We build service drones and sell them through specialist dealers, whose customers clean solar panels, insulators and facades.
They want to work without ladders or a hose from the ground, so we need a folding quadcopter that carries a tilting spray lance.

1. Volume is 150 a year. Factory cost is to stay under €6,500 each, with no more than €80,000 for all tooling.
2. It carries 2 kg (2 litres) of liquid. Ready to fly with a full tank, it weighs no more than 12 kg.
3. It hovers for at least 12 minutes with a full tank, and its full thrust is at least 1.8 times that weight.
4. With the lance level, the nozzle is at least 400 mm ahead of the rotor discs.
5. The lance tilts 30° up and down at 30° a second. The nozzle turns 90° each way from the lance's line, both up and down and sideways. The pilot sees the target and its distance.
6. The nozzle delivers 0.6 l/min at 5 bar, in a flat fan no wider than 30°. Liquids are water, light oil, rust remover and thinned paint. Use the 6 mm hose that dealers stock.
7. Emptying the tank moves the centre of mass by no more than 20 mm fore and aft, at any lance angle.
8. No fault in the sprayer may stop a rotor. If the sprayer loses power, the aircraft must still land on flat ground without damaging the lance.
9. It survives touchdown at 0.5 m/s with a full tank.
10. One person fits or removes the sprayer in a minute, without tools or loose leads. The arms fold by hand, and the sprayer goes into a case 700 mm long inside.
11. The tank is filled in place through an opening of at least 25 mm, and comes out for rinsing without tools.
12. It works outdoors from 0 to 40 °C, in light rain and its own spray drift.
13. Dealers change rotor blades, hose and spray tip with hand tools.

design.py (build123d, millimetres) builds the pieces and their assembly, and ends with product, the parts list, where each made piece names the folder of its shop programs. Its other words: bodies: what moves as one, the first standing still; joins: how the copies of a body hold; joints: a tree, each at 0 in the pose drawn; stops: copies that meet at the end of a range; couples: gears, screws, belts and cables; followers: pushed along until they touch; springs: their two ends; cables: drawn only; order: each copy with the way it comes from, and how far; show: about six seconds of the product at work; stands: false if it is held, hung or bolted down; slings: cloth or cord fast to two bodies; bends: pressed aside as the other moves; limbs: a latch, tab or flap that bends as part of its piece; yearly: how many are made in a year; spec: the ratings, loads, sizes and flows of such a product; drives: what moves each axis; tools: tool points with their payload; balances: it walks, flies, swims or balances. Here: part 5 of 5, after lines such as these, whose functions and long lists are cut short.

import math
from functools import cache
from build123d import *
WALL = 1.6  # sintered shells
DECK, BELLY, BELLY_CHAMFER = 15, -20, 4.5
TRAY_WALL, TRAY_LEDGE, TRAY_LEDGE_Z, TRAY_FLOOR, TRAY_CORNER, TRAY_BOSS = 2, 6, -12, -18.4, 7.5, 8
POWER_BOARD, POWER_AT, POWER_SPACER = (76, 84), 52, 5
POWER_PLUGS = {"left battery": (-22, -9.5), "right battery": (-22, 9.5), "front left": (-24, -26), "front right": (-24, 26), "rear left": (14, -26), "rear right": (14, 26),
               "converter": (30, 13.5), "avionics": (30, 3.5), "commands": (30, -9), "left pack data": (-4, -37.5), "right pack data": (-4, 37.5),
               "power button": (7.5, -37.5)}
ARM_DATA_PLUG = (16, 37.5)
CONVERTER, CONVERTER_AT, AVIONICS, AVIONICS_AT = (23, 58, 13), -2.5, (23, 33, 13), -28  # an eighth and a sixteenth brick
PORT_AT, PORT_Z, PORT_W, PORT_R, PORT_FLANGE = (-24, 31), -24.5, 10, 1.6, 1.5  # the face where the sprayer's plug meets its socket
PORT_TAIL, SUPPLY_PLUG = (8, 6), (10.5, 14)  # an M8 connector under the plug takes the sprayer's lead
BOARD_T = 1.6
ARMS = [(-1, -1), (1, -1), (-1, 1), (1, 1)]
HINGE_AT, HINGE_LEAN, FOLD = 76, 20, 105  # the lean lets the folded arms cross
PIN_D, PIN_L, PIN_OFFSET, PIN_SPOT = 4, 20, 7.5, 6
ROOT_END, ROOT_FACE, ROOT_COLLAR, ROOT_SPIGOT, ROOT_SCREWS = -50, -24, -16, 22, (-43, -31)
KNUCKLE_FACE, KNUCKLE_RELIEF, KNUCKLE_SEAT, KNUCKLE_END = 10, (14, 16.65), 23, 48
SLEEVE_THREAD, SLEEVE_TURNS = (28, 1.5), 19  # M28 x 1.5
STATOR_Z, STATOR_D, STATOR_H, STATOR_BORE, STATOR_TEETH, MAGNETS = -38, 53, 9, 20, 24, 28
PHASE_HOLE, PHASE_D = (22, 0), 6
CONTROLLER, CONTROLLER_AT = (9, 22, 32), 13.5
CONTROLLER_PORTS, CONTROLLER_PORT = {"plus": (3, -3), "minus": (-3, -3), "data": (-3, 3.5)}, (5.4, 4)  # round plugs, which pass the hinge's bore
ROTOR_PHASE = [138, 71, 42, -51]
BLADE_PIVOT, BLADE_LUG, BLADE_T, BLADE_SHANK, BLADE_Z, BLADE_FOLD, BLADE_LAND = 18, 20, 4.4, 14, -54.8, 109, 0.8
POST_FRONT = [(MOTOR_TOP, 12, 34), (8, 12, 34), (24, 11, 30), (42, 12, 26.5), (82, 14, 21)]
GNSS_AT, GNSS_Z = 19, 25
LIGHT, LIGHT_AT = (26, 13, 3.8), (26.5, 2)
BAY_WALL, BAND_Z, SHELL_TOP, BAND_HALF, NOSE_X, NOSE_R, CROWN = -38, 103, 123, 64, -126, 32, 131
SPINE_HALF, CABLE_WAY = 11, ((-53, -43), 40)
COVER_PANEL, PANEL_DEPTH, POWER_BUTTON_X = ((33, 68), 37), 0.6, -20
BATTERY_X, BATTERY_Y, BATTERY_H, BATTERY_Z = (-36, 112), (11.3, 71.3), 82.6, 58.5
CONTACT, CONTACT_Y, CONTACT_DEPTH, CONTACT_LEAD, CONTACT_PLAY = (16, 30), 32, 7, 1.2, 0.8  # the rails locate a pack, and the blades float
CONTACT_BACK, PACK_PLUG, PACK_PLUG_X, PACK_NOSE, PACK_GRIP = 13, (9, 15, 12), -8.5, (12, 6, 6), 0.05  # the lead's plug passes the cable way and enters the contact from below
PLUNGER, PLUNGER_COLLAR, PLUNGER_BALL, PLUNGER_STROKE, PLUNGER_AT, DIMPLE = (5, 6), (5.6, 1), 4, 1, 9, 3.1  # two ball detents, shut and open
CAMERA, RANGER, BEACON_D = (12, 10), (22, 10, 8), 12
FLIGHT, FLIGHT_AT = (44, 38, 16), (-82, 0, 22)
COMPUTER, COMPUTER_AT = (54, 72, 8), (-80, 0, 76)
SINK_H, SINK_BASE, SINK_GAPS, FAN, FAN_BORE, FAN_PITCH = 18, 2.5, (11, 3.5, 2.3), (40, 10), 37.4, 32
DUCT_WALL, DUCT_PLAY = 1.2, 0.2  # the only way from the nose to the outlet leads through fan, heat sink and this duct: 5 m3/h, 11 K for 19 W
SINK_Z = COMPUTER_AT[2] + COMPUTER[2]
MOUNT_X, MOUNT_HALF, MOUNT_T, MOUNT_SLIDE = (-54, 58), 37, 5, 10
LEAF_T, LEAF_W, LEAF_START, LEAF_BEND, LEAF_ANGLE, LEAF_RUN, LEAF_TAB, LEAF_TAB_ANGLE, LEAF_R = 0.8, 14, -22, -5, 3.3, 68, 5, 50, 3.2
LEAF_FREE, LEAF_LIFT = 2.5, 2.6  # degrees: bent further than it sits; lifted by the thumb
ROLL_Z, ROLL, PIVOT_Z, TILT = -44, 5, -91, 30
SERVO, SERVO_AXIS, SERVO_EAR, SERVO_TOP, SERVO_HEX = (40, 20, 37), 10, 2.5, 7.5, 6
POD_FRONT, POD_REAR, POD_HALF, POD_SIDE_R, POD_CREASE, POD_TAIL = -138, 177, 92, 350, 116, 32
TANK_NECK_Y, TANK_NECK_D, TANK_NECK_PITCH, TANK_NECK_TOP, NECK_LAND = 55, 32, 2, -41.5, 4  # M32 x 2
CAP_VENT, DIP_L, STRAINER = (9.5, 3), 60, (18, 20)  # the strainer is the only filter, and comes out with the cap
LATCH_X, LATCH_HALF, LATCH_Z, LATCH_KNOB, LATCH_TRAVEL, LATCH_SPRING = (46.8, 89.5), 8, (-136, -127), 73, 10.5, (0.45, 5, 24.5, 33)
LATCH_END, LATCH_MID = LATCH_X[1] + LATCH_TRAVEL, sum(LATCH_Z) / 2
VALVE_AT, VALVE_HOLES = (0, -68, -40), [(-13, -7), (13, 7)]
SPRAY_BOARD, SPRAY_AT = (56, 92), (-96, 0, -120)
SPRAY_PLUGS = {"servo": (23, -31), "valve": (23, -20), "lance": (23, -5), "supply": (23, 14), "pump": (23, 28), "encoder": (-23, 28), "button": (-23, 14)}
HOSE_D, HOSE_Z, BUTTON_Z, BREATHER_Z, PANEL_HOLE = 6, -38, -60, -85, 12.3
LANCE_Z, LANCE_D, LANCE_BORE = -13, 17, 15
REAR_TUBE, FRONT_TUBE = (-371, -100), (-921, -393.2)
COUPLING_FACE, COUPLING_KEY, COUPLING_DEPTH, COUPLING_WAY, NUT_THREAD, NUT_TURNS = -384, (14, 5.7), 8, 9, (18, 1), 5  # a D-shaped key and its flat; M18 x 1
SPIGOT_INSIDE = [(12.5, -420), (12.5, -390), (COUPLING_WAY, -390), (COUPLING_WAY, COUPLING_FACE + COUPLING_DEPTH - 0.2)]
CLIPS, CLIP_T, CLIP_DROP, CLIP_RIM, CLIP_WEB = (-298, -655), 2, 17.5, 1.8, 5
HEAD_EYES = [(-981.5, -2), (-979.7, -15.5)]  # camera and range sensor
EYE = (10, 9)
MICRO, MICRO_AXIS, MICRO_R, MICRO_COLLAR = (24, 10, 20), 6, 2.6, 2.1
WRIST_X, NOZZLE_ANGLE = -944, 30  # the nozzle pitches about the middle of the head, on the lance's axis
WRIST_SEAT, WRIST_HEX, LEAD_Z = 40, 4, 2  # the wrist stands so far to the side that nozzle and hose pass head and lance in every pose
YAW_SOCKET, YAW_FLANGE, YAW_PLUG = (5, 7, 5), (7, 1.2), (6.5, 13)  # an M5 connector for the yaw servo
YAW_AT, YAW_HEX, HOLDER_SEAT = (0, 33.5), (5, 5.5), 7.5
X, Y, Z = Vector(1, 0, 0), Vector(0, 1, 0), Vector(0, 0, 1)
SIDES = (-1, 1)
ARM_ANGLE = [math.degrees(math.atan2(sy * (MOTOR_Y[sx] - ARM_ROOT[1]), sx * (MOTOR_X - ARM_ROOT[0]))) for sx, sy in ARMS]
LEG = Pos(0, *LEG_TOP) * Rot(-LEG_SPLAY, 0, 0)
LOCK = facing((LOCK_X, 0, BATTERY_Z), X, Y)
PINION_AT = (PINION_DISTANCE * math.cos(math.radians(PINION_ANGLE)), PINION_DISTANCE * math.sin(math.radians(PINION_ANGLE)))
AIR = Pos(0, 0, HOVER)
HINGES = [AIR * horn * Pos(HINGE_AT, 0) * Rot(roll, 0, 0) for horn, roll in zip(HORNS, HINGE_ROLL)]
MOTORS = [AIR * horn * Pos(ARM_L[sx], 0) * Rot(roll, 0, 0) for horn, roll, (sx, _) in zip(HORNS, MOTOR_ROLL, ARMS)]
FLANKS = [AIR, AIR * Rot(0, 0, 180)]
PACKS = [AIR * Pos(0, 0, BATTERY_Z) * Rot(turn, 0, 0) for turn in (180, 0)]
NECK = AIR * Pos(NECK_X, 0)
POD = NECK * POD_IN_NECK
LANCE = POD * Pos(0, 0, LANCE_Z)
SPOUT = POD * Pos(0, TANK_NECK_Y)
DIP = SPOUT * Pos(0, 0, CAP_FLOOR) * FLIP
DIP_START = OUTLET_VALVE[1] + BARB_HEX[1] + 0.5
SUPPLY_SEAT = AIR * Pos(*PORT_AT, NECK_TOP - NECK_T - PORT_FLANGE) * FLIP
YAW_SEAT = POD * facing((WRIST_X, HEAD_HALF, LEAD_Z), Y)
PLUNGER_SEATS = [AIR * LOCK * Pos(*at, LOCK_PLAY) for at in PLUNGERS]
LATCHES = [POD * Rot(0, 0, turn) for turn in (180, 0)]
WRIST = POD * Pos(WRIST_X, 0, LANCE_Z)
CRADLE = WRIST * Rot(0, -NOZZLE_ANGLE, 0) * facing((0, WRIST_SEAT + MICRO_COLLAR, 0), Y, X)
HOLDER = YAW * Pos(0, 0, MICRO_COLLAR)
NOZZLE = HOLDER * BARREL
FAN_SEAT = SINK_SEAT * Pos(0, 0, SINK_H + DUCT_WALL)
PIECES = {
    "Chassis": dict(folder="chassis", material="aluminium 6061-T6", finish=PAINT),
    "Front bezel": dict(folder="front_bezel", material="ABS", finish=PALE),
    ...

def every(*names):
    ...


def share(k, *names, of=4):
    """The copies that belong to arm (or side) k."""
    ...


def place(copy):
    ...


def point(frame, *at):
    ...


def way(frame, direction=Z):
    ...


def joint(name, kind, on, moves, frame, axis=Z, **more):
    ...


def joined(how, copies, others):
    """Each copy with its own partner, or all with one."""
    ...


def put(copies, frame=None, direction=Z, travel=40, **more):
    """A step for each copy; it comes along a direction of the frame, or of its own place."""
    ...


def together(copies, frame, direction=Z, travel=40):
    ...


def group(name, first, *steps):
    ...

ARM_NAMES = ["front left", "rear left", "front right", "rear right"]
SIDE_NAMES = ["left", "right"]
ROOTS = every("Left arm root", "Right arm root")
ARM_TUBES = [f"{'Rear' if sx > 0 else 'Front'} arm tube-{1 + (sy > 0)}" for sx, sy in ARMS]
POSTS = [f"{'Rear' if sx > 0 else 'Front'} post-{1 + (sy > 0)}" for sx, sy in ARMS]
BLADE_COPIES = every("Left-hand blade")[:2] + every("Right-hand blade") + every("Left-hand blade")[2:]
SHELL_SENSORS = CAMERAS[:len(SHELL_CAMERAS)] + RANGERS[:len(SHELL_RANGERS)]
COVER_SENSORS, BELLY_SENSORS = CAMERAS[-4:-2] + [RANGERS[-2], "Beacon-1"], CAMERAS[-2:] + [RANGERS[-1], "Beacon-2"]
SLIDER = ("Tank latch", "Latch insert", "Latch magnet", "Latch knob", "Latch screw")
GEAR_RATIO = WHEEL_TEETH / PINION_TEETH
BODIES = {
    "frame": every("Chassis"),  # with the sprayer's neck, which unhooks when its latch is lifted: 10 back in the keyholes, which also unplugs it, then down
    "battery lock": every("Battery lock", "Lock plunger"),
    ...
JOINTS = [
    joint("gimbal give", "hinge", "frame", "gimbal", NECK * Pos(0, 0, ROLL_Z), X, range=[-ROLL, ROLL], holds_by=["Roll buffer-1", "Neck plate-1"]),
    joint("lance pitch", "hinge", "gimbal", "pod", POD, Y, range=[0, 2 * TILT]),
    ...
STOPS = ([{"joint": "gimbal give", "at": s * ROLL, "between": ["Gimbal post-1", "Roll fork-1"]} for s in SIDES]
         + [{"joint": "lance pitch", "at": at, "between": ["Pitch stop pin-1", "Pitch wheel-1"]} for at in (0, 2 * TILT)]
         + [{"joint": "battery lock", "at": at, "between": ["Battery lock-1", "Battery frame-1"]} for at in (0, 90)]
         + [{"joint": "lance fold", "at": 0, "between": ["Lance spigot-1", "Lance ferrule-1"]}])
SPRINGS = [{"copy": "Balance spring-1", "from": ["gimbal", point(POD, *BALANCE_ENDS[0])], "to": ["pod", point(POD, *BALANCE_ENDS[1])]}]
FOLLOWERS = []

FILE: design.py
DRIVES = [
    {"joint": "lance pitch", "by": ["Pitch servo-1", "Pitch servo output-1"], "rated": 4.8, "peak": 12, "speed": 30, "brake": False},
    {"joint": "tip yaw", "by": ["Yaw servo-1", "Yaw servo output-1"], "rated": 0.2, "peak": 0.6, "speed": 90, "brake": False},
    {"joint": "tip pitch", "by": ["Wrist servo-1", "Wrist servo output-1"], "rated": 0.2, "peak": 0.6, "speed": 90, "brake": False},
]
for k, end in enumerate(("front", "rear")):
    latch, pack, ball = f"{end} latch", f"{SIDE_NAMES[k]} battery", f"{SIDE_NAMES[k]} lock ball"
    BODIES[latch], BODIES[pack], BODIES[ball] = share(k, *SLIDER, of=2), share(k, "Battery", of=2), share(k, "Lock plunger ball", of=2)
    JOINTS += [joint(latch, "slide", "pod", latch, LATCHES[k] * Pos(LATCH_KNOB, 0, LATCH_MID), X, range=[0, LATCH_TRAVEL]),
               joint(pack, "slide", "frame", pack, PACKS[k] * Pos(0, SPINE_HALF), X, range=[0, 160], comes_out=True, after={"battery lock": 90}),
               joint(ball, "slide", "battery lock", ball, PLUNGER_SEATS[k], range=[0, PLUNGER_STROKE])]
    FOLLOWERS += [{"joint": ball, "between": [f"Lock plunger ball-{k + 1}", "Battery frame-1"], "toward": -1}]
    STOPS += [{"joint": latch, "at": 0, "between": [f"Latch knob-{k + 1}", "Pod shell-1"]}, {"joint": latch, "at": LATCH_TRAVEL, "between": [f"Tank latch-{k + 1}", f"Latch housing-{k + 1}"]},
              {"joint": pack, "at": 0, "between": [f"Battery-{k + 1}", "Battery frame-1"]}]
    ends = [point(place(f"Latch spring-{k + 1}"), 0, 0, z) for z in (0, LATCH_SPRING[2])]
    SPRINGS += [{"copy": f"Latch spring-{k + 1}", "from": ["pod", ends[0]], "to": [latch, ends[1]]}]


def stowed(k):
    """Sleeve undone, and both blades laid outward along the arm."""
    arm = ARM_NAMES[k]
    return {f"{arm} sleeve": 360 * SLEEVE_TURNS, f"{arm} blade 1": 90, f"{arm} blade 2": -90, f"{arm} rotor": round(ARM_ANGLE[k] - ROTOR_PHASE[k] - 90)}


for k, arm in enumerate(ARM_NAMES):
    rear, side = k % 2, k // 2
    BODIES[f"{arm} arm"] = ([ARM_TUBES[k], POSTS[k]] + share(side, *(("Satellite antenna", "Antenna cap") if rear else ("Radio antenna",)), of=2)
                            + share(k, "Arm knuckle", "Hinge disc spring", "Knuckle dowel", "Mount dowel", "Motor mount", "Motor stator", "Motor controller", "Motor bearing outer", "Bearing spacer", "Post screw", "Navigation light"))
    BODIES[f"{arm} sleeve"] = share(k, "Lock sleeve")
    BODIES[f"{arm} rotor"] = share(k, "Motor bell", "Motor shaft", "Magnet ring", "Motor bearing inner", "Shaft washer", "Shaft screw", "Blade clamp", "Blade washer", "Blade screw")
    first = {**stowed(k - 1), f"{ARM_NAMES[k - 1]} fold": FOLD} if rear else {}
    JOINTS += [joint(f"{arm} fold", "hinge", "frame", f"{arm} arm", HINGES[k] * Pos(0, PIN_OFFSET), range=[0, FOLD], after={**first, **stowed(k)}, holds_by=[f"Lock sleeve-{k + 1}", ROOTS[k]]),
               joint(f"{arm} sleeve", "screw", f"{arm} arm", f"{arm} sleeve", HINGES[k] * Pos(KNUCKLE_SEAT, 0), X, pitch=SLEEVE_THREAD[1], range=[0, 360 * SLEEVE_TURNS], comes_out=True),
               joint(f"{arm} rotor", "hinge", f"{arm} arm", f"{arm} rotor", MOTORS[k] * Pos(0, 0, STATOR_Z))]
    STOPS += [{"joint": f"{arm} fold", "at": at, "between": [f"Arm knuckle-{k + 1}", ROOTS[k]]} for at in (0, FOLD)]
    DRIVES += [{"joint": f"{arm} rotor", "by": [f"Motor stator-{k + 1}", f"Magnet ring-{k + 1}"], "rated": 0.8, "peak": 1.8, "speed": 5400 * 6, "brake": False}]
    for j in (0, 1):
        blade, copy = f"{arm} blade {j + 1}", BLADE_COPIES[2 * k + j]
        BODIES[blade] = [copy]
        JOINTS += [joint(blade, "hinge", f"{arm} rotor", blade, place(copy), range=[-BLADE_FOLD, BLADE_FOLD], holds_by=[f"Blade washer-{2 * k + j + 1}", copy])]
        STOPS += [{"joint": blade, "at": s * BLADE_FOLD, "between": [copy, f"Blade clamp-{k + 1}"]} for s in SIDES]

# Inserts are set with heat, the converters and the motor controllers lie in thermal adhesive, and sensors, the wrist servo and the head's seam in sealant
# The lance's plug and socket are bonded while they are mated and the key is home, which clocks them
JOINS = (
    joined("glue", SHELL_SENSORS + every("Battery contact", "Inlet mat"), "Body shell") + joined("glue", COVER_SENSORS + every("Power button"), "Top cover")
    + joined("glue", BELLY_SENSORS + every("Converter", "Avionics converter", "Accessory socket", "Front bezel", "Rear bezel"), "Chassis") + joined("press", "Lock plunger", "Battery lock")
    + joined("press", "Cover insert", "Body shell") + joined("press", "Lock insert", "Battery frame") + joined("glue", "Battery frame", "Body shell") + joined("glue", "Heat sink", "Vision computer")
    + joined("glue", "Deck gasket", "Chassis") + joined("glue", "Shell gasket", "Deck plate") + joined("glue", "Cover gasket", "Body shell")
    + joined("press", "Access plug", "Body shell") + joined("press", "Battery plug", "Battery contact") + joined("press", "Leg pin", "Leg socket")
    + joined("press", "Hinge pin", ROOTS) + joined("press", "Sleeve ring", ROOTS) + joined("glue", ARM_TUBES, "Arm knuckle") + joined("glue", ARM_TUBES, "Motor mount")
    + joined("press", "Knuckle dowel", "Arm knuckle") + joined("press", "Mount dowel", "Motor mount") + joined("press", "Spring anchor", every("Gimbal post", "Right frame plate"))
    + joined("glue", "Motor stator", "Motor mount") + joined("glue", "Motor controller", "Motor mount")
    + joined("press", every("Motor bearing outer")[0::2], "Motor mount") + joined("glue", every("Motor bearing outer")[1::2], "Motor mount")
    + joined("press", "Motor bearing inner", "Motor shaft") + joined("press", "Motor shaft", "Motor bell") + joined("glue", "Magnet ring", "Motor bell")
    + joined("glue", "Navigation light", POSTS) + joined("glue", "Radio antenna", "Front post") + joined("glue", "Satellite antenna", "Rear post") + joined("glue", "Antenna cap", "Rear post")
    + joined("clamp", "Leg tube", "Leg socket") + joined("glue", "Leg tube", "Skid tee") + joined("glue", "Skid tube", "Skid tee") + joined("glue", "Skid pad", "Skid tube")
    + joined("press", "Catch pin", "Neck plate") + joined("glue", every("Boot", "Accessory plug"), "Neck plate") + joined("glue", "Boot", "Pod lid")
    + joined("press", "Roll pin", "Roll fork") + joined("press", "Roll bush", "Gimbal post") + joined("glue", "Roll buffer", "Gimbal post")
    + joined("press", "Pitch axle", "Gimbal post") + joined("glue", "Encoder magnet", "Pitch axle") + joined("press", "Pitch bearing inner", "Pitch axle")
    + joined("press", "Pitch bearing outer", every("Left frame plate", "Right frame plate")) + joined("press", "Pitch stop pin", "Left frame plate")
    + joined("press", "Lid insert", "Pod rim") + joined("snap", "Socket circlip", "Tank socket") + joined("glue", every("Pod rim", "Front foot", "Rear foot", "Stop button", "Breather plug"), "Pod shell") + joined("glue", "Lid gasket", "Pod rim")
    + joined("weld", every("Tank neck", "Filler neck"), "Tank") + joined("press", "Latch insert", "Tank latch") + joined("press", every("Pickup strainer", "Dip barb"), "Dip tube") + joined("press", every("Vent valve", "Spigot seal"), "Tank cap")
    + joined("clamp", "Rear lance tube", "Lance block") + joined("glue", ["Lance ferrule-1", "Hose clip-1"], "Rear lance tube") + joined("press", "Lance nut ring", "Lance ferrule") + joined("glue", "Lance socket", "Lance ferrule")
    + joined("glue", every("Lance spigot", "Lance band", "Left head half") + ["Hose clip-2"], "Front lance tube") + joined("glue", "Lance plug", "Lance spigot")
    + joined("glue", "Latch magnet", "Tank latch") + joined("glue", "Housing magnet", "Latch housing") + joined("press", "Lance bung", "Front lance tube")
    + joined("glue", every("Wrist servo", "Yaw socket", "Left head half", "Front lance tube"), "Right head half")
    + joined("glue", every("Aiming camera", "Range sensor"), "Left head half") + joined("glue", "Lance pin", every("Lance block", "Lance ferrule", "Lance spigot"))
    + joined("glue", "Nozzle body", "Nozzle holder") + joined("press", "Anti-drip valve", "Nozzle body")
)


def arm_steps(k):
    """The hinge, then the arm with its motor; the leads are drawn through and plugged in before the post covers them.

    The lower bearing is pressed onto the shaft first. As the bell goes in, an anvil in the mount's bore backs the upper bearing's inner ring."""
    of, motor = lambda *names: share(k, *names), MOTORS[k]
    bearings = list(zip(of("Motor bearing outer"), of("Motor bearing inner")))
    side = lambda name: share(k // 2, name, of=2)
    return (put(of("Sleeve ring")) + group(f"knuckle {k + 1}", of("Arm knuckle"), put(of("Hinge disc spring"), HINGES[k], -Z)) + put([f"@knuckle {k + 1}"], HINGES[k], X)
            + put(of("Hinge pin")) + put(of("Lock sleeve"), direction=X, travel=70)
            + group(f"arm {k + 1}", of("Motor mount"),
                    together(list(bearings[0]), motor, -Z), put(of("Bearing spacer"), motor, -Z), put(of("Motor stator"), motor, -Z),
                    group(f"bell {k + 1}", of("Motor bell"), put(of("Motor shaft")), together(list(bearings[1]), motor), put(of("Magnet ring"))), put([f"@bell {k + 1}"], motor, -Z),
                    put(of("Shaft washer", "Shaft screw", "Motor controller", "Mount dowel")), put([ARM_TUBES[k]], motor))
            + put([f"@arm {k + 1}"], HINGES[k], X, 40) + put(of("Knuckle dowel"))
            + group(f"post {k + 1}", [POSTS[k]], put(of("Navigation light")), put(side("Satellite antenna") + side("Antenna cap"), travel=50) if k % 2 else put(side("Radio antenna"), travel=120))
            + put([f"@post {k + 1}"], motor, travel=60) + put(of("Post screw"), travel=30))


ORDER = [{"put": every("Chassis")}] + put(BELLY_SENSORS) + put(every("Front bezel", "Rear bezel"), direction=-Z)
ORDER += put(every("Converter", "Avionics converter", "Accessory socket", "Power board spacer", "Power board", "Power board screw"))
ORDER += put(ROOTS, direction=X) + put("Root screw") + put(every("Quick mount"), AIR, -Z) + put("Mount screw") + put("Mount latch", AIR, -Z) + put("Mount latch screw")

for k in range(2):
    ORDER += group(f"leg socket {k + 1}", [f"Leg socket-{k + 1}"], put([f"Leg pin-{k + 1}"])) + put([f"@leg socket {k + 1}"], FLANKS[k], -Y)
ORDER += put("Leg socket screw")
ORDER += [step for k in range(4) for step in arm_steps(k)]
ORDER += group("shell", every("Body shell"), put("Battery frame", direction=X, travel=160), [{"put": every("Inlet mat"), "path": [[8, 0, 0], [0, 0, 110]]}],
               put(every("Cover insert", "Lock insert") + SHELL_SENSORS, travel=20), put("Battery contact", direction=X))
# Every lead is plugged in the open tray first. Its free end comes up through the cable way as deck and shell are lowered, and is plugged in the open nose.
ORDER += put(every("Deck gasket", "Deck plate", "Deck screw", "Shell gasket")) + put(["@shell"], AIR) + put(every("Shell screw", "Access plug"), travel=120)
ORDER += [{"put": [copy], "path": [[0, 0, -PACK_NOSE[2] - 0.5], [0, -20 * s, 0], [0, 0, 110]]} for copy, s in zip(every("Battery plug"), SIDES)]
ORDER += put(every("Flight controller", "Flight controller screw", "Vision computer", "Computer screw", "Heat sink", "Air duct", "Fan", "Fan screw", "Cover gasket"), travel=120)
ORDER += group("cover", every("Top cover"), put(COVER_SENSORS + every("Power button"))) + put(["@cover"], AIR) + put("Cover screw")
ORDER += group("lock", every("Battery lock"), *[together(share(k, "Lock plunger", "Lock plunger ball", of=2), AIR * LOCK, -Z) for k in range(2)])
ORDER += put("Battery", AIR, X, 170) + put(["@lock"], AIR * LOCK) + put(every("Lock washer", "Lock screw"))
for k in range(2):
    ORDER += group(f"leg {k + 1}", [f"Skid tee-{k + 1}"], put([f"Skid tube-{k + 1}"], travel=200), put(share(k, "Skid pad", of=2)), put([f"Leg tube-{k + 1}"], direction=-Z))
    ORDER += put([f"@leg {k + 1}"], FLANKS[k] * LEG, -Z, 60)
ORDER += put("Leg clamp screw", travel=20)
for k in range(4):
    ORDER += group(f"propeller {k + 1}", share(k, "Blade clamp"), put(BLADE_COPIES[2 * k:2 * k + 2] + share(k, "Blade washer")))
    ORDER += put([f"@propeller {k + 1}"], MOTORS[k], -Z) + put(share(k, "Blade screw"))
ORDER += group(
    "sprayer", every("Pod shell"),
    put(every("Front foot", "Rear foot", "Stop button", "Breather plug")), put("Tank socket", direction=-Z, travel=130), put(every("Socket circlip", "Socket elbow")),
    *[group(f"housing {k + 1}", [f"Latch housing-{k + 1}"], put([f"Housing magnet-{k + 1}"], direction=-Z, travel=50)) + put([f"@housing {k + 1}"], POD, travel=130) for k in range(2)], put("Housing screw"),
    *[group(f"latch {k + 1}", [f"Tank latch-{k + 1}"], put(share(k, "Latch insert", of=2)), put(share(k, "Latch magnet", "Latch spring", of=2), direction=-Z))
      + put([f"@latch {k + 1}"], LATCHES[k], -X, 50) for k in range(2)], put("Latch knob", direction=-Z), put("Latch screw"),
    put(every("Spray board", "Spray board screw", "Pump", "Pump screw", "Shut-off valve", "Valve screw"), POD, travel=130), put(every("Nose union", "Union nut"), travel=20),
    group("gimbal", every("Gimbal post"), put(every("Roll bush", "Roll buffer", "Pitch axle", "Encoder magnet", "Pitch wheel", "Wheel screw") + ["Spring anchor-1"], travel=50),
          put("Roll fork"), put("Roll pin", travel=50),
          *[together(share(k, "Pitch bearing outer", "Pitch bearing inner", of=2), POD, s * Y) for k, s in enumerate(SIDES)],
          put("Left frame plate", POD, -Y), put("Pitch stop pin"), put("Lance block", POD, Y), put(["Lance pin-1"]), put("Right frame plate", POD, Y), put(["Spring anchor-2"]),
          put(every("Lance block screw", "Pitch encoder", "Encoder screw")), put("Balance spring", POD, -Z),
          group("pitch drive", every("Pitch servo", "Pitch servo output"), put(every("Pitch pinion", "Pinion washer", "Pinion screw"))), put(["@pitch drive"], POD, -Y), put("Servo screw")),
    put(["@gimbal"], POD), put("Frame screw", travel=110), group("rim", every("Pod rim"), put(every("Lid insert", "Lid gasket"))), put(["@rim"], POD, travel=90),
    group("rear lance", every("Rear lance tube"), put(["Hose clip-1"], LANCE, -X, 90), put("Lance ferrule", direction=-X), put(["Lance pin-2"]), put(every("Lance socket", "Lance nut ring"), LANCE, -X)), put(["@rear lance"], POD, -X, 60), put("Pinch screw"),
    put("Pod lid", travel=90), put("Lid screw"), put("Boot", POD, travel=90),
    # The supply lead, plugged on the board before the lid went on, reaches out of the boot with its loop drawn straight
    group("neck plate", every("Neck plate"), put(every("Catch pin", "Mount stud", "Stud nut")), put("Accessory plug", direction=-Z), put("Supply plug")), put(["@neck plate"], NECK), put("Fork screw"))
ORDER += [{"put": ["@sprayer"], "path": [[MOUNT_SLIDE, 0, 0], [0, 0, -60]]}]
ORDER += group(
    "front lance", every("Front lance tube"), put(["Hose clip-2"], LANCE, X, 280), put(every("Lance band", "Lance nut", "Lance spigot", "Lance plug"), LANCE, X, 60), put(["Lance pin-3"]),
    put("Lance bung", direction=-Z), put("Left head half", POD, -Y), put(every("Aiming camera", "Range sensor"), POD, Y),
    group("right head half", every("Right head half"), together(every("Wrist servo", "Wrist servo output"), POD, -Y, 60), put("Yaw socket")), put(["@right head half"], POD, Y), put("Head screw"),
    put(every("Wrist cradle", "Wrist washer", "Wrist screw")), together(every("Yaw servo", "Yaw servo output"), CRADLE), put(every("Cradle cover", "Cradle screw", "Yaw plug")),
    group("nozzle", every("Nozzle holder"), put("Nozzle body", direction=-Z, travel=60), put(every("Anti-drip valve", "Spray tip", "Hose fitting"))), put(["@nozzle"], HOLDER), put("Holder screw"))
ORDER += put(["@front lance"], POD, -X)
ORDER += group("cap", every("Tank cap"), put("Spigot seal"), put(every("Cap seal", "Vent valve", "Outlet valve", "Dip barb", "Dip tube", "Pickup strainer")))
ORDER += group("tank", every("Tank"), put(every("Tank neck", "Filler neck")), put(["@cap"], POD, travel=120), put("Filler cap"))
ORDER += put(["@tank"], POD, -Z, 120, aside={copy: way(LATCHES[k], X * LATCH_TRAVEL) for k in range(2) for copy in share(k, *SLIDER, of=2)})


def via(body, frame, *points):
    return [(body, (frame * Pos(*p)).position) for p in points]


def cable(d, finish, *legs):
    """A smooth run through points, each fixed to a body."""
    stops = [stop for leg in legs for stop in leg]
    spots = [at for _, at in stops]
    steps = [(b - a).normalized() / (b - a).length for a, b in zip(spots, spots[1:])]
    headings = [steps[0]] + [a + b for a, b in zip(steps, steps[1:])] + [steps[-1]]
    return {"d": d, "finish": finish, "through": [[body, [round(v, 2) for v in at], [round(v, 3) for v in heading.normalized()]] for (body, at), heading in zip(stops, headings)]}


def coil(start, pitch, radius, turns, phase):
    """Slack that lies as a helix in a tube along x."""
    return [(start + k * pitch / 4, radius * math.cos(phase + k * math.pi / 2), radius * math.sin(phase + k * math.pi / 2)) for k in range(4 * turns + 1)]


def through_arm(k, y, z):
    """One wire from the tray through horn, hinge and tube, at this place in the hinge's bore."""
    fixed, turning = [(x, y, z) for x in (-HINGE_AT - 2, ROOT_END - 12, ROOT_END, -1)], [(x, y, z) for x in (1, KNUCKLE_END)]
    return via("frame", HINGES[k], *fixed) + via(f"{ARM_NAMES[k]} arm", HINGES[k], *turning, *coil(75, 60, 6, 2, math.atan2(z, y)))


def power_plug(name, dx=0, dy=0, dz=0):
    x, y = POWER_PLUGS[name]
    return POWER_AT + x + dx, y + dy, PLUG_Z + dz


def from_spray_board(name, *points):
    x, y = SPRAY_AT[0] + SPRAY_PLUGS[name][0], SPRAY_PLUGS[name][1]
    return via("pod", POD, (x, y, SPRAY_AT[2] + 4), (x, y, SPRAY_AT[2] + 30), *points)


def sensor_lead(copy):
    """From the back of a sensor through the crown of the shell, or up from the tray, to the vision computer."""
    depth, clear = (CAMERA[1], 4) if "camera" in copy else (RANGER[2], 4) if "ranger" in copy else (5, 2)
    x, y, z = point(AIR.inverse() * place(copy), 0, 0, -depth - clear)
    s, top = math.copysign(1, y), SINK_Z
    if z < DECK:
        rise = [(x + 3, y * 0.9, 6), (x + 12, y * 0.7, 9)] if x < 0 else [(x - 6, 0, z + 1), (x - 16, 0, z + 1), (24, 0, z + 1), (15, 0, z + 1), (11.5, 0, -5), (9, 2, 5), (0, 5, 9)]
        rest = rise + [(-47 + math.copysign(20, x), s * 10, 9), (-47 + math.copysign(7, x), s * 8, 10), (-47, s * 8, 17), (-47, s * 8, 30), (-44, s * 10, 68), (-47, s * 10, top - 5), (-53, s * 10, top - 4)]
    elif x < -100:
        rest = [(x + 5, s * 26 if y else 5, z - 2 if z > 100 else z - 7), (-104.5, s * 24 if y else 8, top + 4), (-104.5, s * 24 if y else 8, top)]
    else:
        rest = [(x - 7, y * 0.75, 111.5)] + [(x - 20, y * 0.6 + s * 6, 111), (-30, s * 28, 111)] * (x > -2) + [(-42, s * 27, 109)] * (x > -10) + [(min(x - 10, -52), s * 25, 100), (min(x - 12, -57), s * 24, top)]
    return cable(1.5, BLACK, via("frame", place(copy), (0, 0, -depth), (0, 0, -depth - clear)), via("frame", AIR, *rest))


# Supply rails
#   44.4 V: two batteries, 60 A each, on the power board. It feeds the four motor controllers (25 A peak each) and, through a fuse each, both converters.
#     The packs are dead until the power button wakes them. Each then precharges the bus, joins it once it is within 0.5 V of the other, and reports on CAN.
#     Braking current flows back into them: the 52 J of a tenth less speed are 5 A for 0.2 s, and lift the bus by 0.2 V. If both packs were cut off, the controllers
#     would freewheel from 54 V. The board's diode takes spikes from 57 V and holds them to 82, under the 100 V that controllers, converters and capacitors bear.
#     The motor branches have no fuse, which would only add a way to lose a rotor; the controllers limit their current, and the packs theirs.
#   12 V 4 A from the avionics converter: flight controller, vision computer, fan, beacons. The computer feeds and reads cameras, rangers and antennas.
#   24 V 4 A from the sprayer's own converter: accessory socket, then the spray board's fuse. Pump (1.2 A) and valve (0.13 A) hang on its two switches.
#   12 V 3 A on the spray board: pitch servo. 8 V 2.5 A: both wrist servos and, through a 5 V 0.5 A regulator, aiming camera and range sensor. 5 V, then 3.3 V: controller and pitch encoder.
#     The head shares no rail or bus with the controller: the range sensor has a serial line of its own, and every signal to the head has a series resistor.
#   The stop button cuts the feed of pump, valve, servos and head, never that of the rotors; the balance spring then brings the lance level.
# The flight bus joins the flight controller's first CAN port, by way of the power board, to packs and motor controllers; both its terminators stay in the aircraft.
# The sprayer has a bus of its own from the second, isolated port to the accessory socket, so no fault in it reaches a rotor. Video runs from that socket to the computer's isolated input.
# Each arm has two silicone cores, a data pair and an antenna lead; its controller drives the motor's three phases and the navigation light.
BLACK, RED, HOSE = "black rubber", "#b02418 rubber", "#b4b4b4 plastic"
PLUG_Z, BRICK_TOP, SOCKET_TOP, COMPUTER_Z = TRAY_LEDGE_Z + POWER_SPACER + BOARD_T + 3, TRAY_FLOOR + CONVERTER[2], TRAY_FLOOR + 3.5, COMPUTER_AT[2] + COMPUTER[2] / 2
PACK_LEAD_X, PACK_LEAD_Z = BAY_WALL + PACK_PLUG_X, BATTERY_Z - CONTACT[1] / 2 - PACK_PLUG[2]
CABLES = [sensor_lead(copy) for copy in SHELL_SENSORS + COVER_SENSORS + BELLY_SENSORS]
for side, s in zip(SIDE_NAMES, SIDES):
    pack, data = f"{side} battery", f"{side} pack data"
    for finish, pole in ((RED, 1), (BLACK, -1)):
        y = s * (CONTACT_Y + 1.5) + pole * 2.9
        CABLES += [cable(5.5, finish, via("frame", AIR, (PACK_LEAD_X, y, PACK_LEAD_Z), (-48.5, y, 17), (-35, y - s * 7, 2), power_plug(pack, -24, pole * 3.6, 1), power_plug(pack, 0, pole * 3.6, 1)))]
    CABLES += [cable(2, BLACK, via("frame", AIR, (PACK_LEAD_X, s * 26, PACK_LEAD_Z), (-47, s * 25, 17), (-38, s * 24, 10), (20, s * 36, 9), power_plug(data, -4, 0, 8), power_plug(data)))]
for k, (arm, (sx, sy)) in enumerate(zip(ARM_NAMES, ARMS)):
    body, motor = f"{arm} arm", MOTORS[k]
    port = lambda name: via(body, motor, *[(x, *CONTROLLER_PORTS[name]) for x in (-40, -8, CONTROLLER_AT - CONTROLLER[0] / 2)])
    for finish, name, pole in ((RED, "plus", 1), (BLACK, "minus", -1)):
        dy = 2.5 * pole
        inboard = [power_plug(arm, 16, dy)] if sx > 0 else [power_plug(arm, -24, dy, 2), (-60, sy * 28 + dy, 0), (-84, sy * 31 + dy, 0)]
        CABLES += [cable(3, finish, via("frame", AIR, power_plug(arm, 0, dy), *inboard), through_arm(k, 0.6, 1.6 * pole), port(name))]
    x, y = POWER_AT + sx * ARM_DATA_PLUG[0], sy * ARM_DATA_PLUG[1]
    data = [(x, y, PLUG_Z), (x + sx * 4, y - sy, 6)] + ([(84, sy * 32, 5)] if sx > 0 else [(10, sy * 38, 8), (-60, sy * 34, 5), (-86, sy * 34, 3)])
    down = [(-53, sy * 20, COMPUTER_Z), (-48, sy * 20, 76), (-47, sy * 20, 64), (-47, sy * 20, 30), (-47, sy * 20, 17), (-47 + sx * 9, sy * 20, 10), (-47 + sx * 22, sy * 21, 10), (sx * 82, sy * 27, 8)]
    top = [(GNSS_AT - 2, 0, 19), (GNSS_AT - 2, 0, GNSS_Z)] if sx > 0 else [(POST_FRONT[-1][1], 0, 21), (POST_FRONT[-1][1], 0, POST_FRONT[-1][0] - 54)]
    phases = [at.position + Vector(PHASE_HOLE) for at in PolarLocations(1.45, 3)]
    CABLES += [cable(2, BLACK, via("frame", AIR, *data), through_arm(k, -2.1, 1.1), port("data")),
               cable(2, BLACK, via("frame", AIR, *down), through_arm(k, -2.1, -1.1), via(body, motor, (-40, 3, 4), (-6, 3, 5), (6, 1, 13), *top)),
               cable(1.5, BLACK, via(body, motor, (CONTROLLER_AT + CONTROLLER[0] / 2, 0, LIGHT_AT[1]), (LIGHT_AT[0], 0, LIGHT_AT[1])))]
    CABLES += [cable(2.4, RED, via(body, motor, (CONTROLLER_AT + CONTROLLER[0] / 2, 3 * at.Y, -11), (at.X, at.Y, -20), (at.X, at.Y, STATOR_Z + STATOR_H + 1.8))) for at in phases]
over_board = lambda name, *points: via("frame", AIR, power_plug(name), power_plug(name, -3, 0, 8), power_plug(name, -14, 0, 12), *points)
from_socket = lambda dx, dy, *points: via("frame", AIR, (PORT_AT[0] + dx, PORT_AT[1] + dy, SOCKET_TOP), *points)
CABLES += [
    cable(3, RED, over_board("converter", (24, 12, 9.6), (13, 12, 9), (4, 12, 1), (4, 12, BRICK_TOP))),
    cable(3, RED, over_board("avionics", (0, 3, 9.6), (-12, 3, 9), (-21, 3, 1), (-21, 3, BRICK_TOP))),
    cable(2.5, BLACK, over_board("commands", (50, -7, 9.6), (-24, -4, 9.6), (-36, -4, 10), (-45, -4, 15), (-49, -4, 26), (-60, -4, 32))),
    cable(1.5, BLACK, over_board("power button", (10, -26, 11.5), (-28, -4, 11), (-41, 0, 10.5), (-47, 0, 18), (-47, 0, 30), (-44, -14, 58), (-44, -21, 84), (-44, -21, 102), (-34, -19, 108),
                                 (-10, -17, 107), (4, -4, 107), (-4, 14, 107), (-24, 14, 107), (-31, 3, 107), (POWER_BUTTON_X - 2, 0, 110), (POWER_BUTTON_X, 0, CROWN - WALL - 14))),  # with a loop to lift the cover
    cable(2.5, RED, via("frame", AIR, (-33, -13, BRICK_TOP), (-36, -13, 4), (-45, -13, 13), (-49, -13, 26), (-60, -13, 32))),
    cable(2.5, RED, via("frame", AIR, (-33, 13, BRICK_TOP), (-36, 13, 4), (-45, 13, 13), (-48, 13, 26), (-56, 13, 60), (-58, 13, COMPUTER_AT[2]))),
    cable(3, RED, from_socket(-2.5, -2, (-25, 28, -5), (-17, 23, 1.5), (-8, 20, 0), (-5, 19, BRICK_TOP))),
    cable(2, BLACK, from_socket(-3, 3, (-29, 30, -7), (-31, 16, 2), (-42, 5, 9), (-48, 4, 18), (-51, 4, 28), (-60, 4, 32))),
    cable(2, BLACK, from_socket(-7, 0, (-33, 26, -3), (-44, 18, 10), (-47, 17, 22), (-46, 17, 72), (-53, 17, COMPUTER_Z))),
    cable(2.5, BLACK, via("frame", AIR, (-80, 0, FLIGHT_AT[2] + FLIGHT[2]), (-80, 0, COMPUTER_AT[2]))),
    cable(1.5, RED, via("frame", FAN_SEAT, (8, FAN[0] / 2, 5), (8, 25, 0), (8, 25, -SINK_H - DUCT_WALL))),
    # Sprayer
    cable(4, BLACK, via("frame", SUPPLY_SEAT, (0, 0, SUPPLY_PLUG[1]), (0, 1, SUPPLY_PLUG[1] + 5)), via("frame", NECK, (-25, 11, -67), (-28, -4, -55), (-31, 8, -43), (-34, 20, -56)),  # a service loop of 90
          via("pod", POD, (-21, 14, 10), (-23, 14, -6), (-34, 13.5, -22), (-60, 13, -42)), from_spray_board("supply")[::-1]),
    cable(2.5, BLACK, from_spray_board("servo", (-66, -36, -40), (-44, -42, -19), (-20, -45, -16), (0, -45, -20), (PINION_AT[0] - SERVO_AXIS, -45, -20))),
    cable(2, BLACK, from_spray_board("valve", (-66, -45, -42), (-42, -58, -19), (-20, -66, -14), (-9.5, -68, -14))),
    cable(2, BLACK, from_spray_board("encoder", (-95, 34, -45), (-50, 32, -14), (-24, 28, -9), (-12, 26.5, -6))),
    cable(3, BLACK, from_spray_board("pump", (-64, 33, -42), (-30, 33, -25), (40, 33, -28), (92, 31, -40), (114, 24, -56), (116, 24, -66))),
    cable(2.5, RED, from_spray_board("button", (-100, 28, -48), (-40, 36, -21), (40, 35, -20), (120, 32, -36), (148, 8, BUTTON_Z + 4), (POD_REAR - 14, 0, BUTTON_Z))),
    cable(4, BLACK, from_spray_board("lance", (-72, -2, -36), (-84, 0, LANCE_Z - 2), (REAR_TUBE[1], 0, LANCE_Z), (REAR_TUBE[1] - 12, 0, LANCE_Z), (COUPLING_FACE + COUPLING_DEPTH + 12, 0, LANCE_Z))),
]
HEAD_LEAD = via("lance", LANCE, (SPIGOT_INSIDE[-1][1] - 13, 0, 0), (FRONT_TUBE[0] + 8, 0, 0), (FRONT_TUBE[0], 0, 0))
CABLES += [
    cable(1.5, BLACK, HEAD_LEAD, via("lance", POD, (-927, 0, -8), (-934, 0, -3), (-950, 0, -2), (HEAD_EYES[0][0] + EYE[1], 0, HEAD_EYES[0][1]))),
    cable(1.5, BLACK, HEAD_LEAD, via("lance", POD, (-928, -4, -13), (-936, -10, -13), (-957, -10, -14), (-964, -7.6, -15), (-967.5, -1.5, -15.5), (HEAD_EYES[1][0] + EYE[1], 0, HEAD_EYES[1][1]))),
    # The leads of the right half are long enough to be joined while it lies open beside the left one
    cable(1.5, BLACK, HEAD_LEAD, via("lance", WRIST, (14, 0, -5), (-4, 2, -10), (-14, 6, -4), (-6, 8, 2), (4, 12, 0), (MICRO_AXIS, WRIST_SEAT - MICRO[2], 0))),
    cable(1.5, BLACK, HEAD_LEAD, via("lance", POD, (-927, -1, -8), (-934, -7, -1), (-950, -9, 5), (-955, -3, 5), (-947, 2, LEAD_Z + 1)), via("lance", YAW_SEAT, (0, 0, -YAW_SOCKET[1]))),
    cable(1.5, BLACK, via("lance", YAW_SEAT, (0, 0, YAW_FLANGE[1] + YAW_PLUG[1])), via("lance", POD, (WRIST_X, WRIST_SEAT + 7, LEAD_Z + 1), (WRIST_X, WRIST_SEAT + 14, LEAD_Z - 7)),
          via("wrist", CRADLE, (0, 3, 10), (0, YAW_AT[1] - MICRO[2], 8))),
    # Hose 6 x 4: tank, pump, valve, nose, nozzle. Its last span bows aside by the 110 mm that the wrist takes up
    cable(HOSE_D, HOSE, via("pod", POD, (6, TANK_NECK_Y, -9.5), (24, TANK_NECK_Y, -9.5), (55, 50, -9), (82, 26, -8.5), (98, -2, -14), (105, -19, -32), (106, -22, -47), (106, -22, -52))),
    cable(HOSE_D, HOSE, via("pod", POD, (126, -22, -52), (126, -22, -38), (112, -31, -15), (80, -54, -13), (50, -67, -28), (28, VALVE_AT[1], -32.5), (22, VALVE_AT[1], -32.5))),
    cable(HOSE_D, HOSE, via("pod", POD, (-22, VALVE_AT[1], -32.5), (-30, VALVE_AT[1], -32.5), (-70, -48, -35), (-96, -10, HOSE_Z), (-114, 0, HOSE_Z), (-121, 0, HOSE_Z), (POD_FRONT + 3, 0, HOSE_Z))),
    cable(HOSE_D, HOSE, via("pod", POD, (POD_FRONT - 3, 0, HOSE_Z), (-158, 0, HOSE_Z), (-230, 0, -33), (CLIPS[0], 0, LANCE_Z - CLIP_DROP)),
          via("lance", POD, (-480, 0, -31), (CLIPS[1], 0, LANCE_Z - CLIP_DROP), (-682, 8, -33), (-714, 70, -39), (-750, 134, -45), (-796, 160, -47), (-846, 128, -41)), via("nozzle", NOZZLE, (8, 0, -60), (0, 0, -44), (0, 0, -31))),
]

SPIN = lambda turns: {f"{arm} rotor": -sx * sy * 360 * turns for arm, (sx, sy) in zip(ARM_NAMES, ARMS)}
product = {
    "name": "Aerial spraying system with a tilting lance, on a folding quadcopter",
    "yearly": 150,
    "pieces": PIECES,
    "bodies": BODIES,
    "joins": JOINS,
    "joints": JOINTS,
    "stops": STOPS,
    "springs": SPRINGS,
    "followers": FOLLOWERS,
    "couples": [{"follows": "pitch pinion", "drive": "lance pitch", "ratio": GEAR_RATIO, "between": ["Pitch pinion-1", "Pitch wheel-1"]}],
    "bends": [[copy, "Neck plate-1"] for copy in every("Roll buffer")],
    "limbs": [{"name": "mount latch", "of": "Mount latch-1", "box": [[LEAF_BEND, -LEAF_W, -15], [LEAF_RUN + 15, LEAF_W, 1]], "at": point(place("Mount latch-1"), LEAF_BEND, 0, -LEAF_T / 2),
               "axis": [0, -1, 0], "range": [0, LEAF_LIFT]}],
    "slings": [["Boot-1", "frame", "pod"]],  # a cuff is bonded into neck plate and lid; the pleats open between them, and stay slack over the whole pitch
    "drives": DRIVES,
    "tools": [{"on": "Spray tip-1", "at": point(NOZZLE, 0, 0, 28.7), "payload_kg": 0.05}, {"on": "Tank-1", "at": point(POD, 0, 0, -98), "payload_kg": 2}],
    "balances": True,
    "stands": False,
    "cables": CABLES,
    "order": ORDER,
    "show": [{"move": {**SPIN(3), "tip pitch": 60}, "seconds": 1, "steady": True},
             {"move": {**SPIN(9), "lance pitch": 58, "tip pitch": 30}, "seconds": 2, "steady": True},
             {"move": {**SPIN(12), "lance pitch": 30, "tip yaw": 70, "gimbal give": 3}, "seconds": 1, "steady": True},
             {"move": {**SPIN(16), "tip yaw": -70, "gimbal give": -3}, "seconds": 1.4, "steady": True},
             {"move": {**SPIN(19), "lance pitch": 0, "tip yaw": 0, "tip pitch": -40, "gimbal give": 0}, "seconds": 1, "steady": True}],
    "spec": {
        "grams": 8100,  # aircraft 3600, two batteries 2700, empty sprayer 1800
        "volts": 44.4,
        "flows": [{"of": "water", "bar": 1, "in": point(DIP, 0, 0, DIP_START + DIP_L + STRAINER[1] - 1), "out": point(SPOUT, 15, 0, -9.5), "bore": 2.4},
                  {"of": "water", "bar": 5, "in": point(NOZZLE, 0, 0, -38), "out": point(NOZZLE, 0, 0, 25), "bore": 2.4}],
        "work": [{"drive": "pitch pinion", "by": "motor", "out": "lance pitch", "travel": 2 * TILT, "newtons": 3000, "rated": 1900}],  # N mm, with a full tank
        "loads": [{"on": "Tank-1", "newtons": 20}, {"in": "Tank socket-1", "bar": 1}, {"in": "Nozzle body-1", "bar": 7.5}],  # suction side; the pump's relief setting
    },
}
